We keep getting asked for a real acoustic record player, by cafés, period hotels and people who have inherited a box of 78s. I want us to build a horn gramophone: hand-wound, no mains, no battery, loud enough for a living room. It's a premium product and should look the part for its period. Cost matters less than sound and finish, but we'll only make 400 a year, so big tooling won't pay.

It has to play ordinary ten- and twelve-inch shellac records: 7.3 mm centre hole, grooves from 147 mm radius in to 48 mm, 78 rpm. Hold speed within 2% through a side, and let the owner trim from 74 to 82 rpm. One winding must last a ten-inch side, so three minutes. No more than 50 turns of the handle and no more than 35 N on it. People will keep forcing it when it's full, so 100 N there mustn't break anything. It takes standard steel needles, 1.5 or 1.6 mm thick, with no more than 150 g on the record. You shouldn't hear the motor over quiet music.

It lives indoors on a sideboard 550 mm deep against a wall, under a shelf at 750 mm. One person should be able to lift it, so 12 kg at most, and it mustn't tip on a 10 degree slope. Owners or a local repairer should be able to oil and adjust it with hand tools. We have our own machine, sheet-metal and joinery shops, and the usual outside firms for castings, forgings, mouldings, springs, gears, rubber, heat treatment, plating, printing and painting.

The designer's answer:

**What a side of shellac asks of the motor**

The needle may press with 150 g; I aim for 100 g, about 1 N. With a friction of 0.2 on the outermost groove, drag is 1 N × 0.2 × 147 mm = 29 N mm. I size the drive for 43 N mm at the platter, so the governor always has some surplus to burn.

Three minutes at 78 rpm is 234 turns, or 0.043 N m × 2π × 234 = 63 J. A falling weight with 150 mm of drop in the case would need 63 / (9.81 × 0.15) = 43 kg against a limit of 12 kg. A coiled spring it is.

**A horn that stands still**

A horn carried on the needle arm saves a swivel. But this horn has about 0.19 m² of 0.5 mm brass, which weighs 0.8 kg, over five times the permitted needle load. So a bracket carries the horn, and only a light tapered arm follows the groove.

The horn leans forward over the platter. Facing away from the case, it would make the machine over 800 mm deep; facing forward, the depth is about 455 mm. The mouth is 424 mm across and its lip hangs in front of the platter, about 38 mm above the level of the mat. A 500 mm mouth on the same axis would bring the lip down to record level.

**Spring, winding gear and handle**

The mainspring is 40 x 0.6 mm strip, about 5.2 m long, in a barrel of 90 mm bore. At 3.4 N m the strip is stressed to 6 × 3400 / (40 × 0.6²) = 1,420 MPa, so it must be hardened spring strip, softened only at its ends.

A handle of 70 mm throw working the arbor one to one would need 3.4 / 0.07 = 49 N, which is too much. Crossed helical gears of 9 and 30 teeth turn the corner from the level crank to the upright arbor and bring this to 15 N before friction. I expect about 27 N with it. Some 13 turns of the arbor take 44 of the crank; a 4:1 gear would need 53 and break the limit.

Forcing the handle with 100 N puts 7 N m into the winding shaft and up to 23 N m into the arbor. Shear is then at most about 370 MPa in the 4.6 mm relief of the crank's M6 stud and 120 MPa in the arbor's 9.95 mm seat, before its pin hole raises it. With the platter braked, the same torque reaches the main wheel: 23,300 / 58.5 = 400 N on brass teeth 4 mm wide, or about 220 MPa at their roots, which soft C360 won't bear. Both shafts are tempered 42CrMo4, and the two winding gears are case-hardened. A ratchet and pawl hold the wind.

**Holding 78 rpm**

Two gear pairs, 117:18 and 97:18, give 35 platter turns for each turn of the barrel. At 85% efficiency, 43 N mm at the platter needs 1.8 N m from the spring, about half its full torque. I estimate that it stays above this for 3.9 minutes.

A 48-tooth wheel on the spindle drives a four-start worm at 936 rpm. Three weights bow three leaf springs and draw a brass disc against oiled felt. A lever on the motor board moves the felt and so sets the speed.

The spindle stands on a 6 mm ball. Its 1:15 taper centres the platter, while a cross pin only drives it. The tip is 7.15 mm, to enter the 7.3 mm record hole. The platter is 250 mm across, so a twelve-inch record overhangs it by about 25 mm all round.

**From groove to room**

A steel stylus bar rocks between two cone-point screws and moves a 0.1 mm aluminium diaphragm, held between two rubber rings. Air leaves through a 12.4 mm bore in the bent swan neck, then through the tapered arm, the elbow and the horn.

The arm stands on a hardened pin and is steadied by a 32.9 mm journal in the bracket's 33 mm collar. The swan neck turns in the arm's tip, so the soundbox's own weight loads the needle, and the soundbox can be turned up to change it. The bar's 1.7 mm bore takes both needle sizes.

**A quiet round case**

The drum is 276 mm across with a 9 mm wall, laminated from six 1.5 mm plies. Each ply strains by 0.75 / 133 = 0.6% on the former; a single 9 mm board would strain by over 3%. The plinth and top rim are each six dowelled mahogany segments, with the grain along each piece.

The motor hangs from a 12 mm plywood board on three posts. Rubber washers and sleeves keep metal from touching the board there. The bottom comes off with six screws, for oiling and for setting the felt.

**Processes that suit 400 a year**

- Plates and levers are laser-cut from steel or brass sheet, bent where needed. Bearing seats are reamed.
- Shafts, bushes and soundbox are turned; gears are hobbed, with room left for the cutter.
- Barrel and platter are spun steel, with an inside radius of two thicknesses where the floor meets the wall.
- The bracket is sand-cast A356 aluminium, with draft on the sole and machining stock on its seats.
- The horn is ten petals. At 4,000 alike a year they can share one press tool, and they are soldered along lapped ribs. The arm is two pressed shells, brazed.
- Screws other than the needle's, spring pins, dowels, balls, rubber rings, feet and needles are bought in standard sizes.

**Putting it together**

Glue plinth, drum, rim and motor board, finish the case, and bolt on the bracket. Build the motor between its plates: wheels, barrel and spindle first, then the upper plate with the governor blocks, then the winding gear and governor. Lower the case over the motor and screw it to the board. Fit crank, speed lever, brake, bottom and platter. Arm, swan neck, soundbox, elbow and horn follow. Last, take the bottom off again and set the felt for 78 rpm with the lever centred.

**Check against the brief**

- Records and needles: met. The needle stands 195 mm from a pivot that is 216 mm from the spindle, so it reaches every radius from 21 mm outward.
- Speed within 2%: to be tested; I expect about 1%.
- Trim from 74 to 82 rpm: to be tested; I expect 59 to 87.
- Three minutes: to be tested; 3.9 estimated.
- 50 turns: 44 by calculation, to be confirmed with the real spring.
- 35 N: to be tested; 27 N depends on gear friction.
- 100 N at full wind: to be tested, above all at the winding teeth and cross pins. The main wheel's teeth must first be widened or made of a harder brass.
- 150 g on the record: to be tested; about 100 g expected.
- Motor noise and loudness: to be tested.
- Depth 550 mm: met, about 455 with the horn facing forward.
- Height 750 mm: met, 644.
- Mass 12 kg: met, 9.7.
- 10 degree slope: met. The nearest tipping line is 170 × cos 30° = 147 mm from the centre. With the horn turned to the back, I estimate the centre of mass at 80 mm from the middle and under 200 mm up; the slope moves it by at most another 200 × tan 10° = 35 mm.
- Hand-tool service: met, through the bottom.
- Cost: not costed.

**What I have traded away**

A straight arm that stops short of the spindle can't stay true to the groove. The soundbox is about 14 degrees off at 147 mm and 18 degrees the other way at 48 mm, which costs some record wear. That stays open: either a longer arm, reaching past the spindle with its soundbox set at an angle, is worked out before release, or the buyer must be asked about the wear. The swivels of arm, swan neck and elbow rely on grease to seal. The winding yoke and brake lever are bent to an inside radius of one thickness, so their sheet must be of cold-forming quality. Each governor block is squared by a dowel in a slot and can stand slightly askew.

design.py (build123d, millimetres) builds the pieces and their assembly, and ends with product, the parts list, where each made piece names the folder of its shop programs. Its other words: bodies: what moves as one, the first standing still; joins: how the copies of a body hold; joints: a tree, each at 0 in the pose drawn; stops: copies that meet at the end of a range; couples: gears, screws, belts and cables; followers: pushed along until they touch; springs: their two ends; order: each copy with the way it comes from, and how far; show: about six seconds of the product at work; bends: pressed aside as the other moves; in_place: wound, tied or threaded where it sits; yearly: how many are made in a year; spec: the ratings, loads, sizes and flows of such a product. Part 1 of 3:

FILE: design.py
"""Wind-up horn gramophone. The crank is at +x, the horn's bracket at +y."""
import math
from collections import namedtuple

from build123d import *


# Fits: a running shaft, a slip fit, a laser-cut hole or raw tube, a loose fit, a press fit, a knurl, end play, broken edges, a glue line
PLAY, SLIP, CUT, LOOSE, TIGHT, KNURL, END_PLAY, BREAK, GLUE = 0.05, 0.1, 0.3, 0.5, 0.02, 0.08, 0.3, 0.3, 0.2

# Case
FLOOR_Z, PLINTH_Z, CORNICE_Z, RIM_Z, TOP_Z, DRUM_R = 6, 44, 154, 173, 188, 138
PLINTH_STEPS, COVE = [(186, 20, 6), (178, 30, 10), (160, 36, 2), (154, PLINTH_Z, 3)], 4  # radius, top, rounding
RIM_R, RIM_ROUND, LAND_R, LAND, CORNICE_R, UNDER_ROUND = 172, 8, 163, 2, 158, 4
SEGMENTS, HOUSED = 6, 10  # the grain runs along each segment; the drum is housed in both rings
DOWEL, DOWEL_L, DOWELS = 6, 30, {"Plinth": [(143, 23), (167, 19)], "Rim": [(148, 165), (160, 180)]}  # radius and height in each joint
PLIES, PLY = 6, 1.5  # the drum is laminated on a former from birch plies, whose butts are staggered
BOARD_R, BOARD, BOTTOM_R, BOTTOM, BOTTOM_SCREW_R, FOOT_R = 152, 12, 160, 6, 149, 170  # plywood panels and rubber feet
BOARD_LIP = 9  # the motor board is rebated below, and lies flush only face up
SPINDLE_WAY, REGULATOR_WAY, CRANK_WAY, WOOD_SCREW, PILOT, PILOT_DEPTH = 20, 15, 14, 3, 2.1, 16
ESCUTCHEON_D, ESCUTCHEON_T, ESCUTCHEON_BOSS, ESCUTCHEON_BORE, ESCUTCHEON_SCREWS = 42, 3, (16, 6), 10.2, 32

# Motor frame
LOWER_Z, UPPER_Z, PLATE, MARGIN = 50, 143, 3, 14
PILLARS, PILLAR_D, SPIGOT, STUD, STUD_L = [(100, -42), (8, 98), (-62, -12)], 10, 7, 5, 8.6
HANGER_AF, HANGER_NECK, HANGER_WAY, HANGER_THREAD_L, RUBBER_D, RUBBER, SQUEEZE = 13, 8, 11, 12, 16, 3, 0.6
JOURNAL, SEAT, FLANGE_D, FLANGE, FOOTSTEP_DEPTH, BALL, PIN, PIN_L = 8, 11, 15, 2, 11, 6, 3, 14
WAVE_GAP, CLIP_T, CLIP_GROOVE, STAKE = 0.7, 0.7, (6, 0.75), 0.7  # for a DIN 137 A spring washer, a DIN 6799 clip and a staked end

# Gears: crank to arbor 10:3, barrel to platter 1:35, platter to governor 1:12
Gear = namedtuple("Gear", "module teeth width helix bore hub below above", defaults=(0, JOURNAL, 0, 0, 0))
WINDING_PINION = Gear(1.5, 9, 14, -45, hub=14, below=8.7, above=8.7)
WINDING_WHEEL = Gear(1.5, 30, 10, -45, bore=10, hub=16, above=13.7)
MAIN_WHEEL, IDLER_PINION = Gear(1, 117, 4, bore=10), Gear(1, 18, 8, bore=0)
IDLER_WHEEL, SPINDLE_PINION = Gear(0.8, 97, 5, bore=10), Gear(0.8, 18, 6, hub=12, above=8)
GOVERNOR_WHEEL, WORM = Gear(0.8, 48, 5, 22, hub=16, above=8), Gear(0.8, 4, 12, 68, bore=4, hub=6.4, above=16.9)
PRESSURE, BACKLASH, HUB_BLEND = 20, 0.1, 0.5
PINION_PIN_L = SPINDLE_PINION.hub  # its pin is driven flush, as the main wheel's teeth pass close by the hub
KNURL_LEAD, KNURL_LEAD_ANGLE = 1, 20  # the idler wheel is pressed on over this cone
MAIN_Z, IDLER_Z, CRANK_Z, GOVERNOR_Z, ARBOR_X = 63, 55.5, 122, 113, 52.5

# Barrel and mainspring: 44 turns of the crank, at 27 N at most, give 3.4 N m; the platter keeps 43 N mm for 3.9 minutes and 34 N mm for 4.5
BARREL_R, BARREL_DEPTH, BARREL_FLANGE_R, BARREL_SCREW_R, BARREL_SCREWS, SPUN = 45, 43, 56.5, 52.5, 6, 1.2
CORE_D, STRIP_T, STRIP_W, COILS, FIRST_COIL_R, COIL_PITCH = 20, 0.6, 40, 30, 11.5, 1
HOOK_NOSE, HOOK_RAKE, HOOK_SLOT, HOOK_FLOOR = 2.4, 25, 2, 5.1  # the inner end hooks round the undercut edge of a groove in the core
EYE_WIDE, EYE_NARROW, EYE_STEP, EYE_LEAD, EYE_CURL, EYE_TAIL = 8, 5.2, 3, 9, (35, 6), 3  # the outer end's keyhole, and the curl on which it rocks
RIVET_HEAD, RIVET_NECK, RIVET_TAIL = (7.5, 0.8), 2, (5.2, 0.8)

YOKE_HALF, YOKE_SIDE, YOKE_EAR, YOKE_TOE, YOKE_SCREWS = 18, 11, 22, 10, (18, 12)
RATCHET_R, RATCHET_ROOT, RATCHET_TEETH, RATCHET_SEAT, RATCHET_FLATS, PAWL_AT, PAWL_R, PAWL_LIFT = 11, 9, 12, 10, 8.5, (-16, 12), 5.5, 13.4
CLICK_T, CLICK_W, CLICK_R, CLICK_FOOT, CLICK_SCREWS = 0.3, 5, 3, 16, 8  # the pawl's leaf spring
CLICK_AT, CLICK_SLOPE, CLICK_CURL, CLICK_TIP, CLICK_FREE = 9, 7, 25, 1, 6  # it presses with 0.9 N, CLICK_AT from the pivot
SHOULDER_D, SHOULDER_TAIL, SHOULDER_HEAD = 5, 3.5, (10, 2)
SHAFT_COLLAR, SHAFT_END, CRANK_THREAD, CRANK_STUD_L, CRANK_THREAD_L = 12, 112, 6, 10, 13
CRANK_D, CRANK_BEND, CRANK_X, THROW, CRANK_POSE, CRANK_MOUTH = 10, 15, 216, 70, -67, 7
GRIP_D, GRIP_END_D, GRIP_TAPER, GRIP_L, GRIP_BORE_L, GRIP_RECESS, GRIP_COLLAR = 18, 15, 10, 44, 37, 12.5, 4

# Governor: at 78 rpm the leaves bow 6.2 mm and draw the disc by PAD_GAP; the lever spans 59 to 87 rpm
DISC_X, DISC_D, DISC_T, LEAF_AF, LEAF_SEAT, NECK_D, SLEEVE_NECK, COLLAR_NECK = 23, 36, 3, 12, 7, 10, 9, 6
LEAF_FREE, LEAF_W, LEAF_T, LEAF_BOW, LEAF_R, WEIGHT_D, WEIGHT_H = 54, 5, 0.15, 4, 10, 14, 12
NEAR_BLOCK_X, BLOCK_W, BLOCK_T, BLOCK_DOWELS, BLOCK_DOWEL_L, WORM_SEAT = -20, 20, 8, 13, 10, 6
BLOCK_SLOT_L, BLOCK_SLOT_W = 4, PIN + PLAY  # one dowel places a block; the other stands in a slot of the plate and only squares it
PIVOT_D, PIVOT_L, PIVOT_BALL, BEARING_D, BEARING_L, BEARING_DEPTH, BEARING_OUT = 2.5, 4, 2, 7, 14, 4.5, 3.5
REGULATOR_D, REGULATOR_COLLAR = 12, (16, 8)  # a DIN 705 set collar
PAD_GAP, PAD_D, PAD_T, PAD_ARM, PAD_ARM_W, PAD_ARM_T = 1.7, 7, 3, 11, 14, 8

# Speed lever and brake
SPEED_AZ, SPEED_SWING, LEVER_T, POINTER_L, POINTER_W, POINTER_TAB, LEVER_FLATS = -42, 7, 1.5, 113, 6, 7, 6
SCALE_R, SCALE_W, SCALE_T, SCALE_SCREW_R, TICKS, TICK_L, LOBE_R, LOBES = 108, 18, 1, 104, 9, 5, 7, 3
BRAKE_AZ, BRAKE_AT, BRAKE_SWING, BRAKE_W, BRAKE_REACH, BRAKE_TAIL = 206, (97, -15), 15, 10, 46, 15
BRAKE_T, BRAKE_HUB, BRAKE_LUG, BRAKE_PAD_T, BRAKE_PAD_H, BRAKE_SCREWS = 2, 16, 12, 2, 6, [(8, 34), (-10, 20)]

# Turntable
PLATTER_R, PLATTER_Z, SKIRT, MAT_R, MAT_T = 125, 207, 8, 121.5, 1.5
TIP_D, TIP_Z = 7.15, 220  # takes the 7.3 mm hole of a 78 rpm record
PLATTER_T, HUB_D, HUB_L, HUB_FLANGE, HUB_SPIGOT, HUB_SLOT_W, HUB_SLOT = 1.5, 16, 17, 48, 12, 4, 5  # the hub sits on a 1:15 taper

# Bracket
PIVOT_Y, COLLAR_Z, COLLAR_H, COLLAR_D, BOSS_D, BOSS_Z, BOSS_TOP, PIVOT_ROD = 216, 262, 20, 48, 14, 172, 209, 4
STEM_W = 14
STEM = [(22, 277, 11), (30, 250, 14), (30, 228, 14), (19, 204, 19), (-6, 181, 20), (-30, 150, 20), (-52, 122, 22), (-74, 105, 24)]  # y, z, depth
PEARL_R, PEARL_H, PEARLS, COLLAR_PEARLS = 3, 1, 14, range(-32, 33, 16)  # the cast ornament is rows of pearls
SOLE_Z, SOLE_H, SOLE_W, SOLE_T, SOLE_BLEND, DRAFT, BRACKET_SCREWS = 104, 80, 30, 11, 2, 2, 56  # the sole bolted to the drum
LOCK_SCREW, LOCK_SCREW_L, LOCK_HEAD = 4, 16, (16, 3.5)  # a DIN 653 thumb screw through the stem's top, in the plane in which the horn leans
LOCK_FACE_D, LOCK_FACE_Y = 8, 27  # the spot face on which its hole starts
LEDGE, ARM_BORE, ELBOW_BORE, LEAD_IN, PIVOT_TIP, CUP_D, CUP_H, CUP_DEPTH, CUP_DROP = 5, 33, 39.5, 0.6, 3, 7, 8, 3.5, 30

# Arm and swan neck: the needle stands 195 mm from the pivot, presses with 100 gf, and reaches every radius from 21 mm outward
ARM_AZ, ARM_RISE, ARM_D, ARM_END_D, KNEE_R, TAPER_L, SLEEVE_D, SLEEVE_L = 198, 3, 30, 15, 16, 106, 18, 26
SWAN_D, SWAN_IN, SWAN_R, SWAN_BEND, SWAN_RUN, SWAN_OUT, SWAN_POSE = 14, 24, 25, 115, 21, 13, 40
SWAN_SET = 7.5  # the end is set out of the bend's plane, so that the soundbox stands upright on the record
ARM_WALL, NECK_H, JOURNAL_H, ARM_LAP, SWAN_WALL, SLOT_AT, SLOT_W, NUT_D, NUT_T, NUT_SPIGOT = 0.7, 8, 10, 6, 0.8, 10, 3.3, 8, 2, 5
ARM_SWING, SWAN_PLAY, SWAN_TURN = (-62.4, 206.4), 147, 154  # the needle meets a record at SWAN_PLAY, and could drop 10 mm more

# Soundbox
BOX_D, BOX_H, BOX_BACK, BOX_NECK_D, BOX_MOUTH_D, BOX_NECK_L = 46, 11.5, 1.5, 20.5, 19, 12
VENT_R, VENT_W, VENT_ARC, VENTS, EYE_D, BEZEL_R, BEZEL_W, BEZEL_DEPTH, BEZEL_DROP = 11.5, 3, 50, 4, 5, 19, 1, 0.4, 2
ISOLATOR_D, ISOLATOR_L, ISOLATOR_SQUEEZE, NECK_SCREW_Z, NECK_SCREW_WAY = 17, 7.5, 0.25, -2.4, 2.4  # the rubber in the neck
BOX_FACE, BOX_THROAT, BOX_SCREW_R, GASKET_BORE, CORD, GASKET, FOIL, CHAMBER_D, BAR_WAY = 0.8, 12.5, 21, 34, 2, 1.7, 0.1, 33, 6.5
BAR, BLADE, BAR_Z, BAR_L, BAR_PIVOT, BAR_SEAT, THUMB_AT, THUMB_PAD, THUMB_THREAD_L = 4, 1.2, 8.7, 32, 19.75, 1.5, 28.5, 1.5, 3.8
NEEDLE_D, NEEDLE_L, NEEDLE_IN, NEEDLE_RAKE, NEEDLE_BORE, NEEDLE_MOUTH = 1.5, 16, 6, 60, 1.7, 2.5  # takes standard steel needles to 1.6, at 60 degrees to the record

# Elbow and horn; lengths run along the horn from the mitre
MITRE_Z, HORN_AZ, HORN_RISE, HORN_ROLL, ELBOW_D, ELBOW_FLARE, SOCKET_Z, BAND_Z, BAND = 327, -81, 19, 12, 40, 6, 60, 100, 13
PETALS, THROAT_R, THROAT_Z, THROAT_A, FLARE_R, FLARE_A, BELL_R, SEAM_R, MOUTH_R = 10, 29.5, 103, 2, 390, 41, 50, 202, 209
BEAD_R, BEAD_H, BEAD_IN = 3.5, 0.9, 23
RIBS = [((3.5, 2.8), 1), ((2.5, 1.9), -1)]
RIM_WIRE, NOTCH_R = 2.5, 12
ELBOW_WALL, TUBE_WALL, FERRULE_WALL, PETAL_T, SOLDER, PETAL_TILT = 1, 4, 0.6, 0.5, 0.08, 44
LOCK_GROOVE_D, LOCK_GROOVE_W, FERRULE_Z, HORN_SCREW_Z = 35.5, 4.5, 25, 48
RING_D, RING_T, RING_FLATS, RING_NOTCH_AT, RING_NOTCH_R = 66, 1, 58.4, 28.4, 3.1  # closes the gaps between flat petals and round band

PITCH = {1.6: 0.35, 2: 0.4, 3: 0.5, 4: 0.7, 5: 0.8, 6: 1}
CLEAR = {1.6: 1.8, 2: 2.2, 3: 3.4, 4: 4.5, 5: 5.5}
PAN_HEAD = {1.6: (3.2, 1.3), 2: (4, 1.6), 2.9: (5.5, 2.4), 3: (5.6, 2.4), 4: (8, 3.1), 5: (9.5, 3.7), 6: (12, 4.6)}
WASHER = {4: (4.3, 9, 0.8), 5: (5.3, 10, 1), 8: (8.4, 16, 1.6), "large": (5.3, 15, 1.2)}
UP = (Align.CENTER, Align.CENTER, Align.MIN)
X, Y, Z, FLIP = Vector(1, 0, 0), Vector(0, 1, 0), Vector(0, 0, 1), Rot(X=180)


def sin(angle):
    return math.sin(math.radians(angle))


def cos(angle):
    return math.cos(math.radians(angle))


def tan(angle):
    return math.tan(math.radians(angle))


def polar(radius, angle, z=0):
    return Vector(radius * cos(angle), radius * sin(angle), z)


def bearing(way):
    return math.degrees(math.atan2(way.Y, way.X))


def pitch_r(gear):
    return gear.module * gear.teeth / cos(gear.helix) / 2


def meshed(angle, toward, driver, follower):
    """The follower's angle at which its gaps take the driver's teeth."""
    return toward + 180 + (180 - (angle - toward) * driver.teeth) / follower.teeth


def seam(out=0, beyond=0):
    """The horn's line along a seam, in the XZ plane, moved outward by out and drawn on at both ends."""
    with BuildLine() as line:
        start = THROAT_A - beyond
        flare = CenterArc((THROAT_R + FLARE_R * cos(THROAT_A), THROAT_Z - FLARE_R * sin(THROAT_A)), FLARE_R - out, 180 - start, start - FLARE_A)
        bell = JernArc(flare @ 1, flare % 1, BELL_R - out, FLARE_A - 90)
        Line(bell @ 1, (SEAM_R + 30 * beyond, (bell @ 1).Y))
    return Plane.XZ * line.wire()


def cone_r(z):
    """Outside radius of the elbow's cone."""
    return ELBOW_D / 2 / cos(ELBOW_FLARE) + z * tan(ELBOW_FLARE)


# Sizes that follow from those above
SHAFT, DRUM_WALL = JOURNAL - PLAY, PLIES * PLY
INSIDE_R = DRUM_R - DRUM_WALL
BOARD_STEP_R = INSIDE_R - LOOSE
ARBOR = Vector(ARBOR_X, pitch_r(WINDING_PINION) + pitch_r(WINDING_WHEEL))
FIRST_SPAN, SECOND_SPAN = pitch_r(MAIN_WHEEL) + pitch_r(IDLER_PINION), pitch_r(IDLER_WHEEL) + pitch_r(SPINDLE_PINION)
IDLER = polar(SECOND_SPAN, bearing(ARBOR) + math.degrees(math.acos((ARBOR.length**2 + SECOND_SPAN**2 - FIRST_SPAN**2) / (2 * ARBOR.length * SECOND_SPAN))))
ARBOR_ANGLE = 180 / WINDING_WHEEL.teeth - 90
IDLER_ANGLE = meshed(ARBOR_ANGLE, bearing(IDLER - ARBOR), MAIN_WHEEL, IDLER_PINION)
SPINDLE_ANGLE = meshed(IDLER_ANGLE, bearing(-IDLER), IDLER_WHEEL, SPINDLE_PINION)
BARREL_Z = MAIN_Z + MAIN_WHEEL.width / 2 + BARREL_DEPTH
SPRING_Z = BARREL_Z - BARREL_DEPTH + END_PLAY + STRIP_W / 2
CORE_COIL_R, LAST_COIL_R = (CORE_D + STRIP_T) / 2, BARREL_R - STRIP_T / 2
COIL_RS = [CORE_COIL_R, *[FIRST_COIL_R + k * COIL_PITCH / 2 for k in range(2 * COILS + 1)], LAST_COIL_R]  # at each half turn
NOSE, HOOK_R = polar(CORE_D / 2 - HOOK_NOSE, HOOK_RAKE), HOOK_NOSE + STRIP_T / 2
HOOK_TIP = Vector(HOOK_FLOOR + 2 * SLIP, NOSE.Y - HOOK_R)
HOOK_MOVES = [NOSE.X - HOOK_TIP.X, (90 + HOOK_RAKE, HOOK_R), (90 - HOOK_RAKE, CORE_COIL_R), (180, CORE_COIL_R)]
SPRING_BENDS = [(180, (a + b) / 2) for a, b in zip(COIL_RS, COIL_RS[1:])]
EYE_MOVES = [(math.degrees(EYE_LEAD / LAST_COIL_R), LAST_COIL_R), EYE_CURL, EYE_TAIL]
EYE_AZ = 270 + EYE_MOVES[0][0]
EYE_WAY = polar(1, EYE_AZ)
BALL_Z = LOWER_Z + FLANGE - FOOTSTEP_DEPTH - JOURNAL / 2 / tan(59) + BALL / 2 / sin(59)
HANGER_L = TOP_Z - BOARD - RUBBER + SQUEEZE - UPPER_Z - PLATE
HANGER_NECK_L = BOARD + 2 * (RUBBER - SQUEEZE)
SHOULDER = BRAKE_T + WASHER[5][2] + WAVE_GAP
RATCHET_X = ARBOR_X + YOKE_HALF + PLATE + SLIP
CLICK_DROP = UPPER_Z - CRANK_Z - PAWL_AT[1] - PAWL_R - CLICK_T
CLICK_RAMP = (CLICK_DROP - 2 * CLICK_R * (1 - cos(CLICK_SLOPE))) / sin(CLICK_SLOPE)
CLICK_MOVES = [CLICK_FOOT, (-CLICK_SLOPE, CLICK_R), CLICK_RAMP, (CLICK_SLOPE + CLICK_CURL, CLICK_R), CLICK_TIP]
CLICK_REACH = CLICK_FOOT + 2 * CLICK_R * sin(CLICK_SLOPE) + CLICK_RAMP * cos(CLICK_SLOPE)
CRANK_MOVES = [CRANK_X - CRANK_BEND - SHAFT_END, (90, CRANK_BEND), THROW - 2 * CRANK_BEND, (-90, CRANK_BEND), GRIP_COLLAR + GRIP_BORE_L + 2 * END_PLAY]
GOVERNOR_Y = -pitch_r(GOVERNOR_WHEEL) - pitch_r(WORM)
LEAF_X = DISC_X + DISC_T + SLEEVE_NECK + LEAF_SEAT + LEAF_FREE / 2
LEAF_RAMP = (LEAF_FREE - LEAF_SEAT - 4 * LEAF_R * sin(LEAF_BOW)) / 2 / cos(LEAF_BOW)
LEAF_MOVES = [LEAF_SEAT, (LEAF_BOW, LEAF_R), LEAF_RAMP, (-LEAF_BOW, LEAF_R), LEAF_SEAT, (-LEAF_BOW, LEAF_R), LEAF_RAMP, (LEAF_BOW, LEAF_R), LEAF_SEAT]
LEAF_RISE = LEAF_RAMP * sin(LEAF_BOW) + 2 * LEAF_R * (1 - cos(LEAF_BOW))
FAR_BLOCK_X = LEAF_X + LEAF_FREE / 2 + LEAF_SEAT + 2 + PIVOT_L
BLOCKS_X = (NEAR_BLOCK_X - BLOCK_T / 2, FAR_BLOCK_X + BLOCK_T / 2)
PIVOT_BALL_Z = BEARING_DEPTH + PIVOT_D / 2 / tan(59) - PIVOT_BALL / 2 / sin(59)
PIVOT_IN = BEARING_OUT - PIVOT_BALL_Z + PIVOT_BALL / 2 + PLAY  # from a block to the shaft's end
REGULATOR_X = DISC_X + DISC_T + PAD_GAP + PAD_T + PAD_ARM_W / 2
POINTER_Z = TOP_Z + SCALE_T + LOOSE
REGULATOR_COLLAR_Z = UPPER_Z - FLANGE - WAVE_GAP - REGULATOR_COLLAR[1] / 2
SPINDLE_CLIP_Z = UPPER_Z - FLANGE - END_PLAY - CLIP_GROOVE[1]
PIVOT_Z, BOSS_SCREW_Z, LOCK_Z = COLLAR_Z - CUP_DROP + CUP_DEPTH, BOSS_TOP - BOSS_D, COLLAR_Z + (LEDGE + COLLAR_H) / 2
SCALE_STOP = SPEED_SWING + math.degrees(math.asin((POINTER_W + PAN_HEAD[2.9][0]) / 2 / SCALE_SCREW_R))
SCALE_SCREWS = [polar(SCALE_SCREW_R, side * SCALE_STOP) for side in (1, -1)]
BRAKE_PIN = Vector(-BRAKE_TAIL + BRAKE_W / 2 + 1, -(BRAKE_W + PIN) / 2).rotate(Axis.Z, BRAKE_SWING)
LUG_X = PLATTER_R - PLATTER_T + 0.2 - BRAKE_PAD_T - BRAKE_AT[0]
HUB_PIN_Z, TAPER_Z = PLATTER_Z - HUB_L + HUB_SLOT / 2, PLATTER_Z - HUB_L + HUB_SLOT
SWAN_MOVES, SET_MOVES = [SWAN_IN, (SWAN_BEND, SWAN_R), SWAN_RUN], [(SWAN_SET, SWAN_R), SWAN_OUT]
SLOT_WAY = Y.rotate(Axis.X, 180 - SWAN_POSE - SWAN_TURN / 2)
SLOT_FLOOR = (SWAN_D / 2 - SWAN_WALL + 0.2) * cos(SWAN_TURN / 2) - 1.5 * sin(SWAN_TURN / 2)
HALF = 180 / PETALS
LIP_Z = (seam() @ 1).Z
NOTCH = polar(SEAM_R, HALF)
SCALLOP_R = (NOTCH.Y**2 + (MOUTH_R - NOTCH.X) ** 2) / 2 / (MOUTH_R - NOTCH.X)
SCALLOP_X = MOUTH_R - SCALLOP_R
WIRE_R = SCALLOP_R + RIM_WIRE / 2 + PETAL_T
NOTCH_ARC = math.degrees(math.asin(SCALLOP_X * sin(HALF) / (WIRE_R + NOTCH_R)))
WIRE_BENDS = [(HALF + NOTCH_ARC - 0.1, WIRE_R), *[(-2 * NOTCH_ARC, NOTCH_R), (2 * (HALF + NOTCH_ARC), WIRE_R)] * (PETALS - 1),
              (-2 * NOTCH_ARC, NOTCH_R), (HALF + NOTCH_ARC, WIRE_R)]
MITRE = Vector(cos(HORN_RISE), 0, sin(HORN_RISE) + cos(ELBOW_FLARE))  # the mitre's normal, seen from the upright tube
CONE_MITRE = Vector(cos(ELBOW_FLARE) * cos(HORN_RISE), 0, 1 + cos(ELBOW_FLARE) * sin(HORN_RISE))  # and from the cone
MITRE_SHIFT = -ELBOW_D / 2 * sin(ELBOW_FLARE)
HORN_SCREW_WAY = Vector(0, cos(ELBOW_FLARE), sin(ELBOW_FLARE))

# Spun pieces: wall, corner radius, and the inside line (radius, height) from the centre hole outward
Shell = namedtuple("Shell", "wall corner line")
BARREL = Shell(SPUN, 2 * SPUN, [(MAIN_WHEEL.bore / 2, 0), (BARREL_R, 0), (BARREL_R, BARREL_DEPTH), (BARREL_FLANGE_R, BARREL_DEPTH)])

PLATTER = Shell(PLATTER_T, 2 * PLATTER_T, [(HUB_SPIGOT / 2, 0), (PLATTER_R - PLATTER_T, 0), (PLATTER_R - PLATTER_T, SKIRT - PLATTER_T)])
DOME = BAR_Z - BAR / 2 - FOIL - BOX_BACK - GASKET
DIAPHRAGM = Shell(FOIL, 1, [(CLEAR[1.6] / 2, 0), (2.5, 0), (9, DOME), (GASKET_BORE / 2 + CORD, DOME)])
CONE_Z = -ELBOW_D / 2
ELBOW_CONE = Shell(ELBOW_WALL, 2, [(5, 0), (cone_r(CONE_Z) - ELBOW_WALL, 0), (cone_r(SOCKET_Z) - ELBOW_WALL, SOCKET_Z - CONE_Z)])
FERRULE_R = [cone_r(z) - ELBOW_WALL - FERRULE_WALL - 0.03 for z in (FERRULE_Z, BAND_Z - 2)]
BAND_R = THROAT_R + 1.45
FERRULE = Shell(FERRULE_WALL, 1.5, [(FERRULE_R[0] - 2.5, 0), (FERRULE_R[0], 0), (FERRULE_R[1], BAND_Z - 2 - FERRULE_Z),
                                    (BAND_R, BAND_Z - FERRULE_Z), (BAND_R + BAND * tan(THROAT_A), BAND_Z + BAND - FERRULE_Z)])

# Frames
SPEED = Rot(Z=SPEED_AZ)
REGULATOR = SPEED * Pos(REGULATOR_X, 0)
GOVERNOR = SPEED * Location(Plane((0, GOVERNOR_Y, GOVERNOR_Z), x_dir=Y, z_dir=X))
LEAVES = [GOVERNOR * Rot(Z=90 + 120 * k) * Location(Plane((LEAF_AF / 2, 0, LEAF_X), x_dir=Z, z_dir=X)) for k in range(3)]
WINDER = Location(Plane((0, 0, CRANK_Z), x_dir=Y, z_dir=X))
PAWL = WINDER * Pos(*PAWL_AT, RATCHET_X)
CLICK = Pos(RATCHET_X + CLICK_W / 2, PAWL_AT[0] + CLICK_AT - CLICK_REACH, UPPER_Z - CLICK_T) * Rot(Z=90)
BLOCKS = [SPEED * Pos(x, GOVERNOR_Y, UPPER_Z) for x in BLOCKS_X]
BEARINGS = [GOVERNOR * Pos(Z=NEAR_BLOCK_X + BEARING_OUT) * FLIP, GOVERNOR * Pos(Z=FAR_BLOCK_X - BEARING_OUT)]
CRANK = Pos(SHAFT_END, 0, CRANK_Z) * Rot(X=CRANK_POSE)
GRIP = CRANK * Pos(CRANK_X + CRANK_BEND - SHAFT_END, THROW) * Rot(Y=90)
BRAKE = Rot(Z=BRAKE_AZ) * Pos(*BRAKE_AT, TOP_Z)
ARM = Pos(0, PIVOT_Y, COLLAR_Z) * Rot(Z=ARM_AZ)
ARM_LINE = Pos(KNEE_R, 0, 0) * Rot(Y=-ARM_RISE) * Pos(0, 0, -KNEE_R)  # x runs along the taper
SLEEVE = ARM * ARM_LINE * Pos(TAPER_L, 0, 0)
SWAN = SLEEVE * Pos(ARM_LAP + 0.2, 0, 0) * Rot(X=SWAN_POSE)
SWAN_MID = Pos(SWAN_IN, SWAN_R) * Rot(Z=SWAN_BEND) * Pos(SWAN_RUN, -SWAN_R) * Rot(X=-90)
SWAN_END = SWAN_MID * Pos(0, SWAN_R) * Rot(Z=SWAN_SET) * Pos(SWAN_OUT, -SWAN_R) * Rot(Y=90) * Rot(Z=-NEEDLE_RAKE)
BOX = SWAN * SWAN_END
ELBOW = Pos(0, PIVOT_Y, MITRE_Z) * Rot(Z=HORN_AZ)
HORN = ELBOW * Rot(Y=90 - HORN_RISE) * Rot(Z=180)
BELL = HORN * Rot(Z=HORN_ROLL)
BLOCK_DOWELS_AT = [at * Pos(Y=side * BLOCK_DOWELS / 2) for at in BLOCKS for side in (1, -1)]
BLOCK_SLOTS, BLOCK_HOLES = [Pos(Z=-UPPER_Z) * at * Rot(Z=90) for at in BLOCK_DOWELS_AT[::2]], BLOCK_DOWELS_AT[1::2]
CLICK_SCREWS_X = [(CLICK_FOOT + side * CLICK_SCREWS) / 2 for side in (1, -1)]
YOKE_SCREWS_AT = [X * ARBOR_X + at.position for at in GridLocations(*YOKE_SCREWS, 2, 2)]
BRACKET_SCREWS_Z = [SOLE_Z + side * BRACKET_SCREWS / 2 for side in (1, -1)]
ESCUTCHEON_SCREWS_Z = [CRANK_Z + side * ESCUTCHEON_SCREWS / 2 for side in (1, -1)]


def facing(at, way):
    return Location(Plane(at, z_dir=way))


def hole(at, way, d, depth):
    """Drills the part being built."""
    with Locations(facing(at, way)):
        Cylinder(d / 2, depth, align=UP, mode=Mode.SUBTRACT)


def tapped(at, way, d, depth):
    """A blind thread with its deeper core hole."""
    hole(at, way, d, depth)
    hole(at, way, d - PITCH[d], depth + 3 * PITCH[d])


def cross_hole(z):
    hole((-15, 0, z), X, PIN, 30)


def turned(*steps, z=0, bore=0, edge=BREAK):
    """Round steps (diameter, length) from z upward, with chamfered ends."""
    with BuildPart() as part:
        for d, length in steps:
            if length:
                with Locations((0, 0, z)):
                    Cylinder(d / 2, length, align=UP)
                z += length
        if bore:
            Hole(bore / 2)
        if edge:
            rims = part.edges().filter_by(GeomType.CIRCLE).group_by(Axis.Z)
            chamfer(rims[0] + rims[-1], edge)
    return part.part


def thread_end(d, length):
    """The steps of a male thread and its relief, from the shoulder outward."""
    return (d - 1.4 * PITCH[d], 2 * PITCH[d]), (d, length - 2 * PITCH[d])


def sink(at, way, d, mouth):
    """Countersinks a hole."""
    with Locations(facing(at, way)):
        Cone(mouth / 2, d / 2, (mouth - d) / 2, align=UP, mode=Mode.SUBTRACT)


def eased(part, d):
    """A close bore or seat of that diameter has a lead-in at each end."""
    rims = part.edges().filter_by(GeomType.CIRCLE).filter_by(lambda edge: math.isclose(edge.radius, d / 2)).group_by(Axis.Z)
    return part.chamfer(BREAK, None, rims[0] + rims[-1])


def stake_seat(at, way, d):
    """The countersink that a staked end fills."""
    sink(at, way, d, d + 2 * STAKE)


def ball_seat(z, d, depth):
    """A blind hole whose drill point centres a ball."""
    hole((0, 0, z), Z, d, depth)
    with Locations((0, 0, z + depth)):
        Cone(d / 2, 0, d / 2 / tan(59), align=UP, mode=Mode.SUBTRACT)


def flats(z, length, across):
    """Two flats that lie along x."""
    with Locations((0, across / 2 + 2, z), (0, -across / 2 - 2, z)):
        Box(20, 4, length, align=UP, mode=Mode.SUBTRACT)


def spun(shell):
    with BuildPart() as part:
        with BuildSketch(Plane.XZ):
            with BuildLine():
                FilletPolyline(*shell.line, radius=shell.corner)
                offset(amount=shell.wall, side=Side.RIGHT)
            make_face()
        revolve(axis=Axis.Z)
    return part.part


def bent(start, heading, moves):
    """A path in the XY plane; a move is a straight length, or a bend (angle, radius)."""
    at, way = Vector(start), Vector(heading)
    with BuildLine() as path:
        for move in moves:
            piece = JernArc(at, way, move[1], move[0]) if isinstance(move, tuple) else Line(at, at + way * move)
            at, way = piece @ 1, piece % 1
    return path.wire()


def gear_blank(gear):
    outside = 2 * (pitch_r(gear) + gear.module)
    return turned((gear.hub, gear.below), (outside, gear.width), (gear.hub, gear.above), z=-gear.below - gear.width / 2, bore=gear.bore, edge=0)


def toothed(gear):
    """Involute teeth, one of them on +x at z = 0, between the hubs."""
    r, lean = pitch_r(gear), math.atan(tan(PRESSURE) / cos(gear.helix))
    base, root, tip = r * math.cos(lean), r - 1.25 * gear.module, r + gear.module

    def flank(radius, side):
        roll = math.acos(min(base / radius, 1))
        half = math.pi / 2 / gear.teeth - BACKLASH / 2 / r + math.tan(lean) - lean - math.tan(roll) + roll
        return polar(radius, side * math.degrees(half))

    radii, step = [max(base, root) + (tip - max(base, root)) * k / 4 for k in range(5)], 360 / gear.teeth
    with BuildLine() as tooth:
        for side in (1, -1):
            Spline([flank(radius, side) for radius in radii])
            if base > root:
                Line(flank(root, side), flank(base, side))
        ThreePointArc(flank(tip, 1), (tip, 0), flank(tip, -1))
        ThreePointArc(flank(root, 1), polar(root, step / 2), flank(root, -1).rotate(Axis.Z, step))
    twist = math.degrees(gear.width * tan(gear.helix) / r)
    face = Face(Wire([edge.moved(Pos(Z=-gear.width / 2) * Rot(Z=k * step - twist / 2)) for k in range(gear.teeth) for edge in tooth.edges()]))
    with BuildPart() as part:
        add(Solid.extrude_linear_with_rotation(face, (0, 0, 0), Z * gear.width, twist) if twist else Solid.extrude(face, Z * gear.width))
        if gear.hub:
            add(turned((gear.hub, gear.below + gear.width + gear.above), z=-gear.below - gear.width / 2, edge=0))
        if gear.bore:
            Hole(gear.bore / 2)
    return part.part


def corner(sketch, x, y):
    return sketch.vertices().sort_by_distance((x, y, 0))[0]


def band(r0, r1, z0, z1, mode=Mode.ADD):
    with Locations((r0, z0)):
        Rectangle(r1 - r0, z1 - z0, align=Align.MIN, mode=mode)


# ---- Case

def dowel_holes(ring):
    for side in 1, -1:
        end = side * 180 / SEGMENTS
        for r, z in DOWELS[ring]:
            hole(polar(r, end, z), polar(1, end - side * 90), DOWEL + SLIP, DOWEL_L / 2 + 2)


def make_plinth_segment():
    with BuildPart() as part:
        with BuildSketch(Plane.XZ.rotated((0, 0, -180 / SEGMENTS))) as profile:
            for r, top, _ in PLINTH_STEPS:
                band(INSIDE_R, r, FLOOR_Z, top)
            fillet(corner(profile, PLINTH_STEPS[2][0], PLINTH_STEPS[1][1]), COVE)
            for r, top, rounding in PLINTH_STEPS:
                fillet(corner(profile, r, top), rounding)
            fillet(corner(profile, PLINTH_STEPS[0][0], FLOOR_Z), PLINTH_STEPS[0][2])
            band(0, DRUM_R + GLUE, PLINTH_Z - HOUSED, PLINTH_Z, Mode.SUBTRACT)
            band(0, BOTTOM_R, FLOOR_Z, FLOOR_Z + BOTTOM, Mode.SUBTRACT)
        revolve(axis=Axis.Z, revolution_arc=360 / SEGMENTS)
        hole((BOTTOM_SCREW_R, 0, FLOOR_Z + BOTTOM), Z, PILOT, PILOT_DEPTH)
        dowel_holes("Plinth")
    return part.part


def make_rim_segment():
    with BuildPart() as part:
        with BuildSketch(Plane.XZ.rotated((0, 0, -180 / SEGMENTS))) as profile:
            band(INSIDE_R, CORNICE_R, CORNICE_Z, RIM_Z)
            band(INSIDE_R, RIM_R, RIM_Z, TOP_Z - LAND)
            band(INSIDE_R, LAND_R, RIM_Z, TOP_Z)
            fillet(corner(profile, RIM_R, TOP_Z - LAND), RIM_ROUND)
            fillet([corner(profile, RIM_R, RIM_Z), corner(profile, CORNICE_R, CORNICE_Z)], UNDER_ROUND)
            band(0, DRUM_R + GLUE, CORNICE_Z, CORNICE_Z + HOUSED, Mode.SUBTRACT)
            band(0, BOARD_R + GLUE, TOP_Z - BOARD_LIP, TOP_Z, Mode.SUBTRACT)
        revolve(axis=Axis.Z, revolution_arc=360 / SEGMENTS)
        dowel_holes("Rim")
    return part.part


def make_drum():
    with BuildPart() as part:
        add(turned((2 * DRUM_R, CORNICE_Z - PLINTH_Z + 2 * HOUSED), z=PLINTH_Z - HOUSED, bore=2 * INSIDE_R, edge=0))
        hole((DRUM_R, 0, CRANK_Z), -X, CRANK_WAY, 2 * DRUM_WALL)
        for z in ESCUTCHEON_SCREWS_Z:
            hole((DRUM_R, 0, z), -X, PILOT, 2 * DRUM_WALL)
        for z in BRACKET_SCREWS_Z:
            hole((0, DRUM_R, z), -Y, CLEAR[5], 2 * DRUM_WALL)
    return part.part


def make_motor_board():
    with BuildPart() as part:
        add(turned((2 * BOARD_STEP_R, BOARD - BOARD_LIP), (2 * BOARD_R, BOARD_LIP), edge=0))
        Hole(SPINDLE_WAY / 2)
        with Locations(REGULATOR):
            Hole(REGULATOR_WAY / 2)
        with Locations(PILLARS):
            Hole(HANGER_WAY / 2)
        for place in [REGULATOR * Pos(at) for at in SCALE_SCREWS] + [BRAKE * Pos(at) for at in BRAKE_SCREWS]:
            hole((place.position.X, place.position.Y, 0), Z, PILOT, BOARD)
    return part.part


def make_bottom():
    with BuildPart() as part:
        Cylinder(BOTTOM_R - LOOSE, BOTTOM, align=UP)
        with Locations((0, 0, BOTTOM)), PolarLocations(BOTTOM_SCREW_R, SEGMENTS):
            CounterSinkHole(CLEAR[WOOD_SCREW] / 2, WOOD_SCREW, counter_sink_angle=90)
    return part.part


def escutcheon_blank():
    return turned((ESCUTCHEON_D, ESCUTCHEON_T + 2), ESCUTCHEON_BOSS, z=-2, bore=ESCUTCHEON_BORE)


def make_escutcheon():
    """The crank's outer bearing. Its back has the drum's curve, and it is centred on the crank before it is screwed on."""
    with BuildPart() as part:
        add(escutcheon_blank())
        hole((0, -ESCUTCHEON_D, -DRUM_R), Y, 2 * DRUM_R, 2 * ESCUTCHEON_D)
        with Locations((0, 0, ESCUTCHEON_T)), GridLocations(0, ESCUTCHEON_SCREWS, 1, 2):
            CounterSinkHole(CLEAR[WOOD_SCREW] / 2, WOOD_SCREW, counter_sink_angle=90)
    return part.part


# ---- Motor frame

def motor_plate(corners):
    with BuildPart() as part:
        with BuildSketch():
            Polygon(*corners, align=None)
            offset(amount=MARGIN)
            with Locations((0, 0), ARBOR, IDLER):
                Circle(SEAT / 2, mode=Mode.SUBTRACT)
            with Locations(PILLARS):
                Circle(SPIGOT / 2, mode=Mode.SUBTRACT)
        extrude(amount=PLATE)
    return part.part


def make_lower_plate():
    return motor_plate([PILLARS[0], ARBOR, *PILLARS[1:]])


def make_upper_plate():
    with BuildPart() as part:
        add(motor_plate([PILLARS[0], ARBOR, *PILLARS[1:], Vector(FAR_BLOCK_X, GOVERNOR_Y).rotate(Axis.Z, SPEED_AZ)]))
        with Locations(REGULATOR):
            Hole(SEAT / 2)
        with Locations(YOKE_SCREWS_AT):
            Hole(CLEAR[3] / 2)
        for places, d in (BLOCKS, CLEAR[4]), (BLOCK_HOLES, PIN), ([CLICK * Pos(X=x) for x in CLICK_SCREWS_X], 2):
            with Locations([(at.position.X, at.position.Y) for at in places]):
                Hole(d / 2)
        with BuildSketch(), Locations(BLOCK_SLOTS):
            SlotOverall(BLOCK_SLOT_L, BLOCK_SLOT_W)
        extrude(amount=PLATE, mode=Mode.SUBTRACT)
    return part.part


def make_pillar():
    end = [(SPIGOT - PLAY, PLATE - END_PLAY), *thread_end(STUD, STUD_L)]
    return turned(*end[::-1], (PILLAR_D, UPPER_Z - LOWER_Z), *end, z=-sum(length for _, length in end), edge=0.6)


def make_hanger():
    """The motor screw seats on its neck, whose length sets the rubbers' squeeze."""
    with BuildPart() as part:
        with BuildSketch():
            RegularPolygon(HANGER_AF / 2, 6, major_radius=False)
        extrude(amount=HANGER_L)
        add(turned((HANGER_NECK, HANGER_NECK_L), z=HANGER_L, edge=0))
        tapped((0, 0, 0), Z, STUD, HANGER_THREAD_L)
        tapped((0, 0, HANGER_L + HANGER_NECK_L), -Z, STUD, HANGER_THREAD_L)
    return part.part


def make_rubber_washer():
    return turned((RUBBER_D, RUBBER), bore=HANGER_NECK - 0.2, edge=0)


def make_rubber_sleeve():
    """Centres a hanger in the motor board."""
    return turned((HANGER_WAY + 0.2, BOARD - LOOSE), bore=HANGER_NECK - 0.2, edge=0)


def make_bush():
    return turned((FLANGE_D, FLANGE), (SEAT - PLAY, PLATE), z=-FLANGE, bore=JOURNAL)


def make_footstep():
    with BuildPart() as part:
        add(turned((FLANGE_D, FLANGE), (SEAT - PLAY, PLATE + FOOTSTEP_DEPTH), z=-FLANGE))
        ball_seat(-FLANGE, JOURNAL, FOOTSTEP_DEPTH)
    return part.part


# ---- Spring and winding gear

def make_arbor():
    core_z, top, seat = BARREL_Z - BARREL_DEPTH + 2 * END_PLAY, UPPER_Z - FLANGE - END_PLAY, MAIN_WHEEL.bore - PLAY
    with BuildPart() as part:
        add(turned((SHAFT, FLANGE + PLATE + 1), (seat, core_z - LOWER_Z - FLANGE), (CORE_D, BARREL_Z - core_z), (seat, top - BARREL_Z),
                   (SHAFT, UPPER_Z + PLATE + 1 - top), z=LOWER_Z - PLATE - 1))
        with Locations((HOOK_FLOOR, NOSE.Y - HOOK_NOSE, core_z)):
            Box(CORE_D, HOOK_SLOT, BARREL_Z - core_z, align=(Align.MIN, Align.MAX, Align.MIN), mode=Mode.SUBTRACT)
        fillet(part.edges().sort_by_distance((CORE_D / 2, NOSE.Y - HOOK_NOSE, SPRING_Z))[0], HOOK_NOSE)
        cross_hole(CRANK_Z + pin_z(WINDING_WHEEL))
    return eased(part.part, seat)


def make_spring_rivet(staked=True):
    """On its neck the spring's eye rocks by the 30 degrees that full wind asks; its tail is peened over outside the barrel, where z = 0."""
    tail, grip = SHOULDER_TAIL - PLAY, BARREL_R + SPUN - math.sqrt(BARREL_R**2 - SHOULDER_D**2 / 4)
    end = RIVET_TAIL if staked else (tail, RIVET_TAIL[1] * (RIVET_TAIL[0] / tail) ** 2)
    return turned(end, (tail, grip), (SHOULDER_D, RIVET_NECK), RIVET_HEAD, z=-end[1], edge=0)

def make_mainspring():
    """Drawn part wound. Its first coil grips the core and keeps the hook in. The hook bears 370 MPa at full wind; beyond that the solid coils grip the core."""
    with BuildPart() as part:
        with BuildSketch(Plane(HOOK_TIP, x_dir=Y, z_dir=X)):
            Rectangle(STRIP_T, STRIP_W)
        sweep(path=bent(HOOK_TIP, X, HOOK_MOVES + SPRING_BENDS + EYE_MOVES))
        for d, step in (EYE_NARROW, 0), (EYE_WIDE, EYE_STEP):
            out = polar(1, EYE_AZ - math.degrees(step / LAST_COIL_R))
            hole(out * BARREL_R, -out, d, 3 * STRIP_T)
    return part.part


def make_barrel():
    with BuildPart() as part:
        add(spun(BARREL))
        with PolarLocations(BARREL_SCREW_R, BARREL_SCREWS):
            Hole(CLEAR[3] / 2)
        way = EYE_WAY.rotate(Axis.X, 180)
        hole(way * (BARREL_R + SPUN) + Z * (BARREL_Z - SPRING_Z), -way, SHOULDER_TAIL, 2 * SPUN)
    return part.part


def make_main_wheel():
    with BuildPart() as part:
        add(toothed(MAIN_WHEEL))
        with PolarLocations(BARREL_SCREW_R, BARREL_SCREWS):
            Hole(3 / 2)
    return part.part


def pin_z(gear):
    return (gear.width + gear.above) / 2


def pinned(gear):
    with BuildPart() as part:
        add(toothed(gear))
        cross_hole(pin_z(gear))
    return part.part


def blended(part, gear):
    """A hardened gear's hubs run out in a radius."""
    rings = part.edges().filter_by(GeomType.CIRCLE).filter_by(lambda edge: math.isclose(edge.radius, gear.hub / 2))
    return part.fillet(HUB_BLEND, rings.filter_by_position(Axis.Z, -gear.width / 2 - SLIP, gear.width / 2 + SLIP))


def make_winding_wheel():
    return blended(pinned(WINDING_WHEEL), WINDING_WHEEL)


def make_winding_pinion():
    return blended(pinned(WINDING_PINION), WINDING_PINION)


def make_winding_shaft():
    """The crank screws on against the collar: winding tightens it, turning back takes it off."""
    start = ARBOR_X - YOKE_HALF - PLATE - 1
    with BuildPart() as part:
        add(turned((SHAFT, RATCHET_X - start), (RATCHET_SEAT - CUT, PLATE + SLIP), (SHAFT_COLLAR, SHAFT_END - RATCHET_X - PLATE - SLIP),
                   *thread_end(CRANK_THREAD, CRANK_STUD_L), z=start, edge=0.7))
        flats(RATCHET_X, PLATE + SLIP, RATCHET_FLATS - CUT)
        cross_hole(ARBOR_X + pin_z(WINDING_PINION))
    return part.part


def make_winding_yoke():
    """Hangs under the upper plate; its wider leg carries the pawl."""
    drop, outer = UPPER_Z - CRANK_Z, YOKE_HALF + PLATE
    with BuildPart() as part:
        with BuildSketch(Plane.XZ.offset(-YOKE_SIDE)):
            with BuildLine():
                FilletPolyline((-outer, -drop - YOKE_TOE), (-outer, 0), (outer, 0), (outer, -drop - YOKE_TOE), radius=2 * PLATE)
                offset(amount=PLATE, side=Side.RIGHT)
            make_face()
        extrude(amount=YOKE_SIDE + YOKE_EAR)
        with BuildSketch():
            flat = YOKE_HALF - PLATE
            Polygon((-outer, -YOKE_SIDE), (-outer, -YOKE_EAR), (flat, -YOKE_EAR), (-flat, -YOKE_SIDE), align=None)
        extrude(amount=-drop - YOKE_TOE, mode=Mode.SUBTRACT)
        hole((outer, 0, -drop), -X, SEAT, 2 * outer)
        pivot = (YOKE_HALF, PAWL_AT[0], PAWL_AT[1] - drop)
        hole(pivot, X, SHOULDER_TAIL, PLATE)
        stake_seat(pivot, X, SHOULDER_TAIL)
        with GridLocations(*YOKE_SCREWS, 2, 2):
            Hole(3 / 2)
    return part.part


def flatted_hole(d, across):
    with BuildSketch() as sketch:
        Circle(d / 2)
        Rectangle(d, across, mode=Mode.INTERSECT)
    return sketch.sketch


def make_ratchet():
    with BuildPart() as part:
        with BuildSketch():
            Polygon(*[polar(r, 90 + k * 360 / RATCHET_TEETH) for k in range(RATCHET_TEETH) for r in (RATCHET_R, RATCHET_ROOT)], align=None)
            add(flatted_hole(RATCHET_SEAT, RATCHET_FLATS), mode=Mode.SUBTRACT)
        extrude(amount=PLATE)
    return part.part


def make_pawl():
    nose, toe = -PAWL_AT[0] - 0.3, RATCHET_ROOT + 0.1 - PAWL_AT[1]
    with BuildPart() as part:
        with BuildSketch():
            Circle(PAWL_R)
            Polygon((0, -1), (nose / 2, -1), (nose, toe), (nose, PAWL_R), (0, PAWL_R), align=None)
            Circle((SHOULDER_D + CUT) / 2, mode=Mode.SUBTRACT)
        extrude(amount=PLATE)
    return part.part


def make_pawl_spring():
    """Screwed under the upper plate; it is bent CLICK_FREE further than it sits."""
    with BuildPart() as part:
        with BuildSketch(Plane((0, 0, CLICK_T / 2), x_dir=Y, z_dir=X)):
            Rectangle(CLICK_W, CLICK_T)
        sweep(path=Plane.XZ * bent((0, CLICK_T / 2), X, CLICK_MOVES))
        with Locations([(x, 0) for x in CLICK_SCREWS_X]):
            Hole(CLEAR[2] / 2)
    return part.part


def make_shoulder_rivet(staked=True):
    """The pivot of pawl and brake lever; its tail is staked flush behind the plate."""
    tail, length = SHOULDER_TAIL - PLAY, PLATE + (0 if staked else 0.3)
    with BuildPart() as part:
        add(turned((tail, length), (SHOULDER_D, SHOULDER), SHOULDER_HEAD, z=-length, edge=0))
        chamfer(part.edges().sort_by(Axis.Z)[-1], BREAK)
        if staked:
            with Locations((0, 0, -PLATE)):
                Cone(tail / 2 + STAKE, tail / 2, STAKE, align=UP)
    return part.part


def make_crank():
    path = bent((0, 0), X, CRANK_MOVES)
    with BuildPart() as part:
        with BuildSketch(Plane.YZ):
            Circle(CRANK_D / 2)
        sweep(path=path)
        tapped((0, 0, 0), X, CRANK_THREAD, CRANK_THREAD_L)
        sink((0, 0, 0), X, CRANK_THREAD, CRANK_MOUTH)
        tapped(path @ 1, -X, CRANK_THREAD, CRANK_THREAD_L)
    return part.part


def make_grip_collar():
    return turned((GRIP_END_D, GRIP_COLLAR), bore=CRANK_D + SLIP)


def make_grip():
    with BuildPart() as part:
        with BuildSketch(Plane.XZ):
            with BuildLine():
                side = Line((GRIP_D / 2, GRIP_TAPER), (GRIP_D / 2, GRIP_L - GRIP_TAPER))
                near = TangentArc(side @ 0, (GRIP_END_D / 2, 0), tangent=(0, -1))
                far = TangentArc(side @ 1, (GRIP_END_D / 2, GRIP_L), tangent=(0, 1))
                Polyline(near @ 1, (0, 0), (0, GRIP_L), far @ 1)
            make_face()
        revolve(axis=Axis.Z)
        Hole((CRANK_D + LOOSE) / 2)
        hole((0, 0, GRIP_L), -Z, GRIP_RECESS, GRIP_L - GRIP_BORE_L)
    return part.part


# ---- Train

def make_idler_pinion():
    top, seat = IDLER_Z + IDLER_WHEEL.width / 2, IDLER_WHEEL.bore + KNURL
    with BuildPart() as part:
        add(turned((SHAFT, FLANGE + PLATE + 1 + KNURL_LEAD), (seat, top - LOWER_Z - FLANGE - KNURL_LEAD),  # knurled seat
                   (10, UPPER_Z - FLANGE - END_PLAY - top), (SHAFT, FLANGE + PLATE + 1), z=LOWER_Z - PLATE - 1))
        with Locations((0, 0, LOWER_Z + FLANGE)):
            Cone(seat / 2 - KNURL_LEAD * tan(KNURL_LEAD_ANGLE), seat / 2, KNURL_LEAD, align=UP)
        with Locations((0, 0, top + IDLER_PINION.width / 2)):
            add(toothed(IDLER_PINION))
    return part.part


def make_idler_wheel():
    return toothed(IDLER_WHEEL)


def make_spindle():
    """Its hardened foot stands on the ball, and its taper carries the platter."""
    foot = BALL_Z + BALL / 2
    with BuildPart() as part:
        add(turned((SHAFT, SPINDLE_CLIP_Z - foot), CLIP_GROOVE, (SHAFT, TAPER_Z - SPINDLE_CLIP_Z - CLIP_GROOVE[1]), (TIP_D, TIP_Z - TAPER_Z), z=foot, edge=0))
        with Locations((0, 0, TAPER_Z)):
            Cone(SHAFT / 2, TIP_D / 2, PLATTER_Z - TAPER_Z, align=UP)
        fillet(part.edges().sort_by(Axis.Z)[-1], 3)
        chamfer(part.edges().sort_by(Axis.Z)[0], BREAK)
        cross_hole(IDLER_Z + pin_z(SPINDLE_PINION))
        cross_hole(HUB_PIN_Z)
    return part.part


def make_spindle_pinion():
    return pinned(SPINDLE_PINION)


def make_governor_wheel():
    with BuildPart() as part:
        add(toothed(GOVERNOR_WHEEL))
        hole((0, 0, pin_z(GOVERNOR_WHEEL)), X, 4, GOVERNOR_WHEEL.hub)
    return eased(part.part, GOVERNOR_WHEEL.bore)


# ---- Governor and regulator

def worm_groove():
    """Lead, root radius, half width at the root, and the flanks' slope."""
    lead, slope = 2 * math.pi * pitch_r(WORM) / tan(WORM.helix), tan(PRESSURE) / sin(WORM.helix)
    return lead, pitch_r(WORM) - 1.25 * WORM.module, lead / WORM.teeth / 4 + BACKLASH - 1.25 * WORM.module * slope, slope


def make_governor_worm():
    lead, root, floor, slope = worm_groove()
    tip = root + 2.5 * WORM.module
    with BuildPart() as groove:
        with BuildSketch(Plane.XZ):
            mouth = floor + (tip - root) * slope
            Polygon((root, -floor), (tip, -mouth), (tip, mouth), (root, floor), align=None)
        sweep(path=Helix(lead, lead, root, mode=Mode.PRIVATE), is_frenet=True)
    with BuildPart() as part:
        add(eased(gear_blank(WORM), WORM.bore))
        for start in range(WORM.teeth):
            for turn in (-1, 0):
                with Locations(Pos(Z=turn * lead) * Rot(Z=(start + 0.5) * 360 / WORM.teeth)):
                    add(groove.part, mode=Mode.SUBTRACT)
    return part.part


def make_governor_shaft(stock=0):
    """Hardened, and ground from that much stock a side; each flat end runs on a ball."""
    start, end, pivot = NEAR_BLOCK_X + PIVOT_IN, FAR_BLOCK_X - PIVOT_IN, (PIVOT_D - PLAY, PIVOT_L + stock)
    steps = [pivot, (WORM.bore - PLAY, -WORM_SEAT / 2 - start - PIVOT_L), (WORM.bore + TIGHT, WORM_SEAT), (WORM.bore - PLAY, end - PIVOT_L - WORM_SEAT / 2), pivot]
    return turned(*[(d + 2 * stock, length) for d, length in steps], z=start - stock, edge=BREAK + 2 * stock)


def leaf_seat(z):
    """A hexagon with a tapped hole for each leaf."""
    with BuildPart() as part:
        with BuildSketch(Plane.XY.offset(z)):
            RegularPolygon(LEAF_AF / 2, 6, major_radius=False)
        extrude(amount=LEAF_SEAT)
        for k in range(3):
            hole((0, 0, z + LEAF_SEAT / 2), polar(1, 90 + 120 * k), 2, LEAF_AF)
    return part.part


def make_governor_collar():
    with BuildPart() as part:
        add(leaf_seat(0))
        add(turned((NECK_D, COLLAR_NECK), z=-COLLAR_NECK, edge=0))
        Hole(WORM.bore / 2)
        hole((0, 0, -COLLAR_NECK / 2), -Y, 3, NECK_D)
    return eased(part.part, WORM.bore)


def make_governor_sleeve():
    with BuildPart() as part:
        add(turned((DISC_D, DISC_T), (NECK_D, SLEEVE_NECK), edge=0))
        add(leaf_seat(DISC_T + SLEEVE_NECK))
        Hole(WORM.bore / 2)
    return eased(part.part, WORM.bore)


def make_governor_leaf():
    """Flat when free; the collar holds it a little bowed, so that it presses the sleeve against the worm."""
    start = (-LEAF_FREE / 2 - LEAF_SEAT, LEAF_T / 2)
    with BuildPart() as part:
        with BuildSketch(Plane((start[0], 0, start[1]), x_dir=Y, z_dir=X)):
            Rectangle(LEAF_W, LEAF_T)
        sweep(path=Plane.XZ * bent(start, X, LEAF_MOVES))
        with GridLocations((LEAF_FREE + LEAF_SEAT) / 2, 0, 3, 1):
            Hole(CLEAR[2] / 2)
    return part.part


def make_governor_weight():
    with BuildPart() as part:
        add(turned((LEAF_W, 1), (WEIGHT_D, WEIGHT_H), edge=0))
        fillet(part.edges().sort_by(Axis.Z)[-1], WEIGHT_D / 2 - 2)
        tapped((0, 0, 0), Z, 2, 4)
    return part.part


def make_governor_block():
    """Its milled top is dowelled to the upper plate, either way round; the set screw comes from below."""
    drop = UPPER_Z - GOVERNOR_Z
    with BuildPart() as part:
        Box(BLOCK_T, BLOCK_W, drop + BLOCK_W / 2, align=(Align.CENTER, Align.CENTER, Align.MAX))
        hole((BLOCK_T / 2, 0, -drop), -X, BEARING_D, BLOCK_T)
        hole((0, 0, -drop), -Z, 3, BLOCK_W)
        tapped((0, 0, 0), -Z, 4, 9)
        for side in 1, -1:
            hole((0, side * BLOCK_DOWELS / 2, 0), -Z, PIN, BLOCK_DOWEL_L - PLATE + 1.5)
    return part.part


def make_governor_bearing():
    """Slid in until the shaft has 0.1 of end play, and locked by a set screw; z = 0 is its mouth."""
    with BuildPart() as part:
        add(turned((BEARING_D - PLAY, BEARING_L)))
        ball_seat(0, PIVOT_D, BEARING_DEPTH)
    return part.part


def make_regulator_shaft():
    foot, top = GOVERNOR_Z - PAD_ARM_T / 2, POINTER_Z + LEVER_T - 0.2
    with BuildPart() as part:
        add(turned((SHAFT, UPPER_Z + PLATE - foot), (REGULATOR_D, POINTER_Z - UPPER_Z - PLATE), (JOURNAL - CUT, top - POINTER_Z), z=foot))
        flats(POINTER_Z, LEVER_T, LEVER_FLATS - CUT)
        tapped((0, 0, top), -Z, 4, 8)
    return part.part


def make_pad_arm():
    """Its set screw faces outward, and is reached through the open bottom to set 78 rpm."""
    with BuildPart() as part:
        with Locations((0, -PAD_ARM - PAD_D / 2)):
            Box(PAD_ARM_W, PAD_ARM + (PAD_D + PAD_ARM_W) / 2, PAD_ARM_T, align=(Align.CENTER, Align.MIN, Align.CENTER))
        Hole(JOURNAL / 2)
        hole((0, 0, 0), X, 3, PAD_ARM_W)
    return part.part
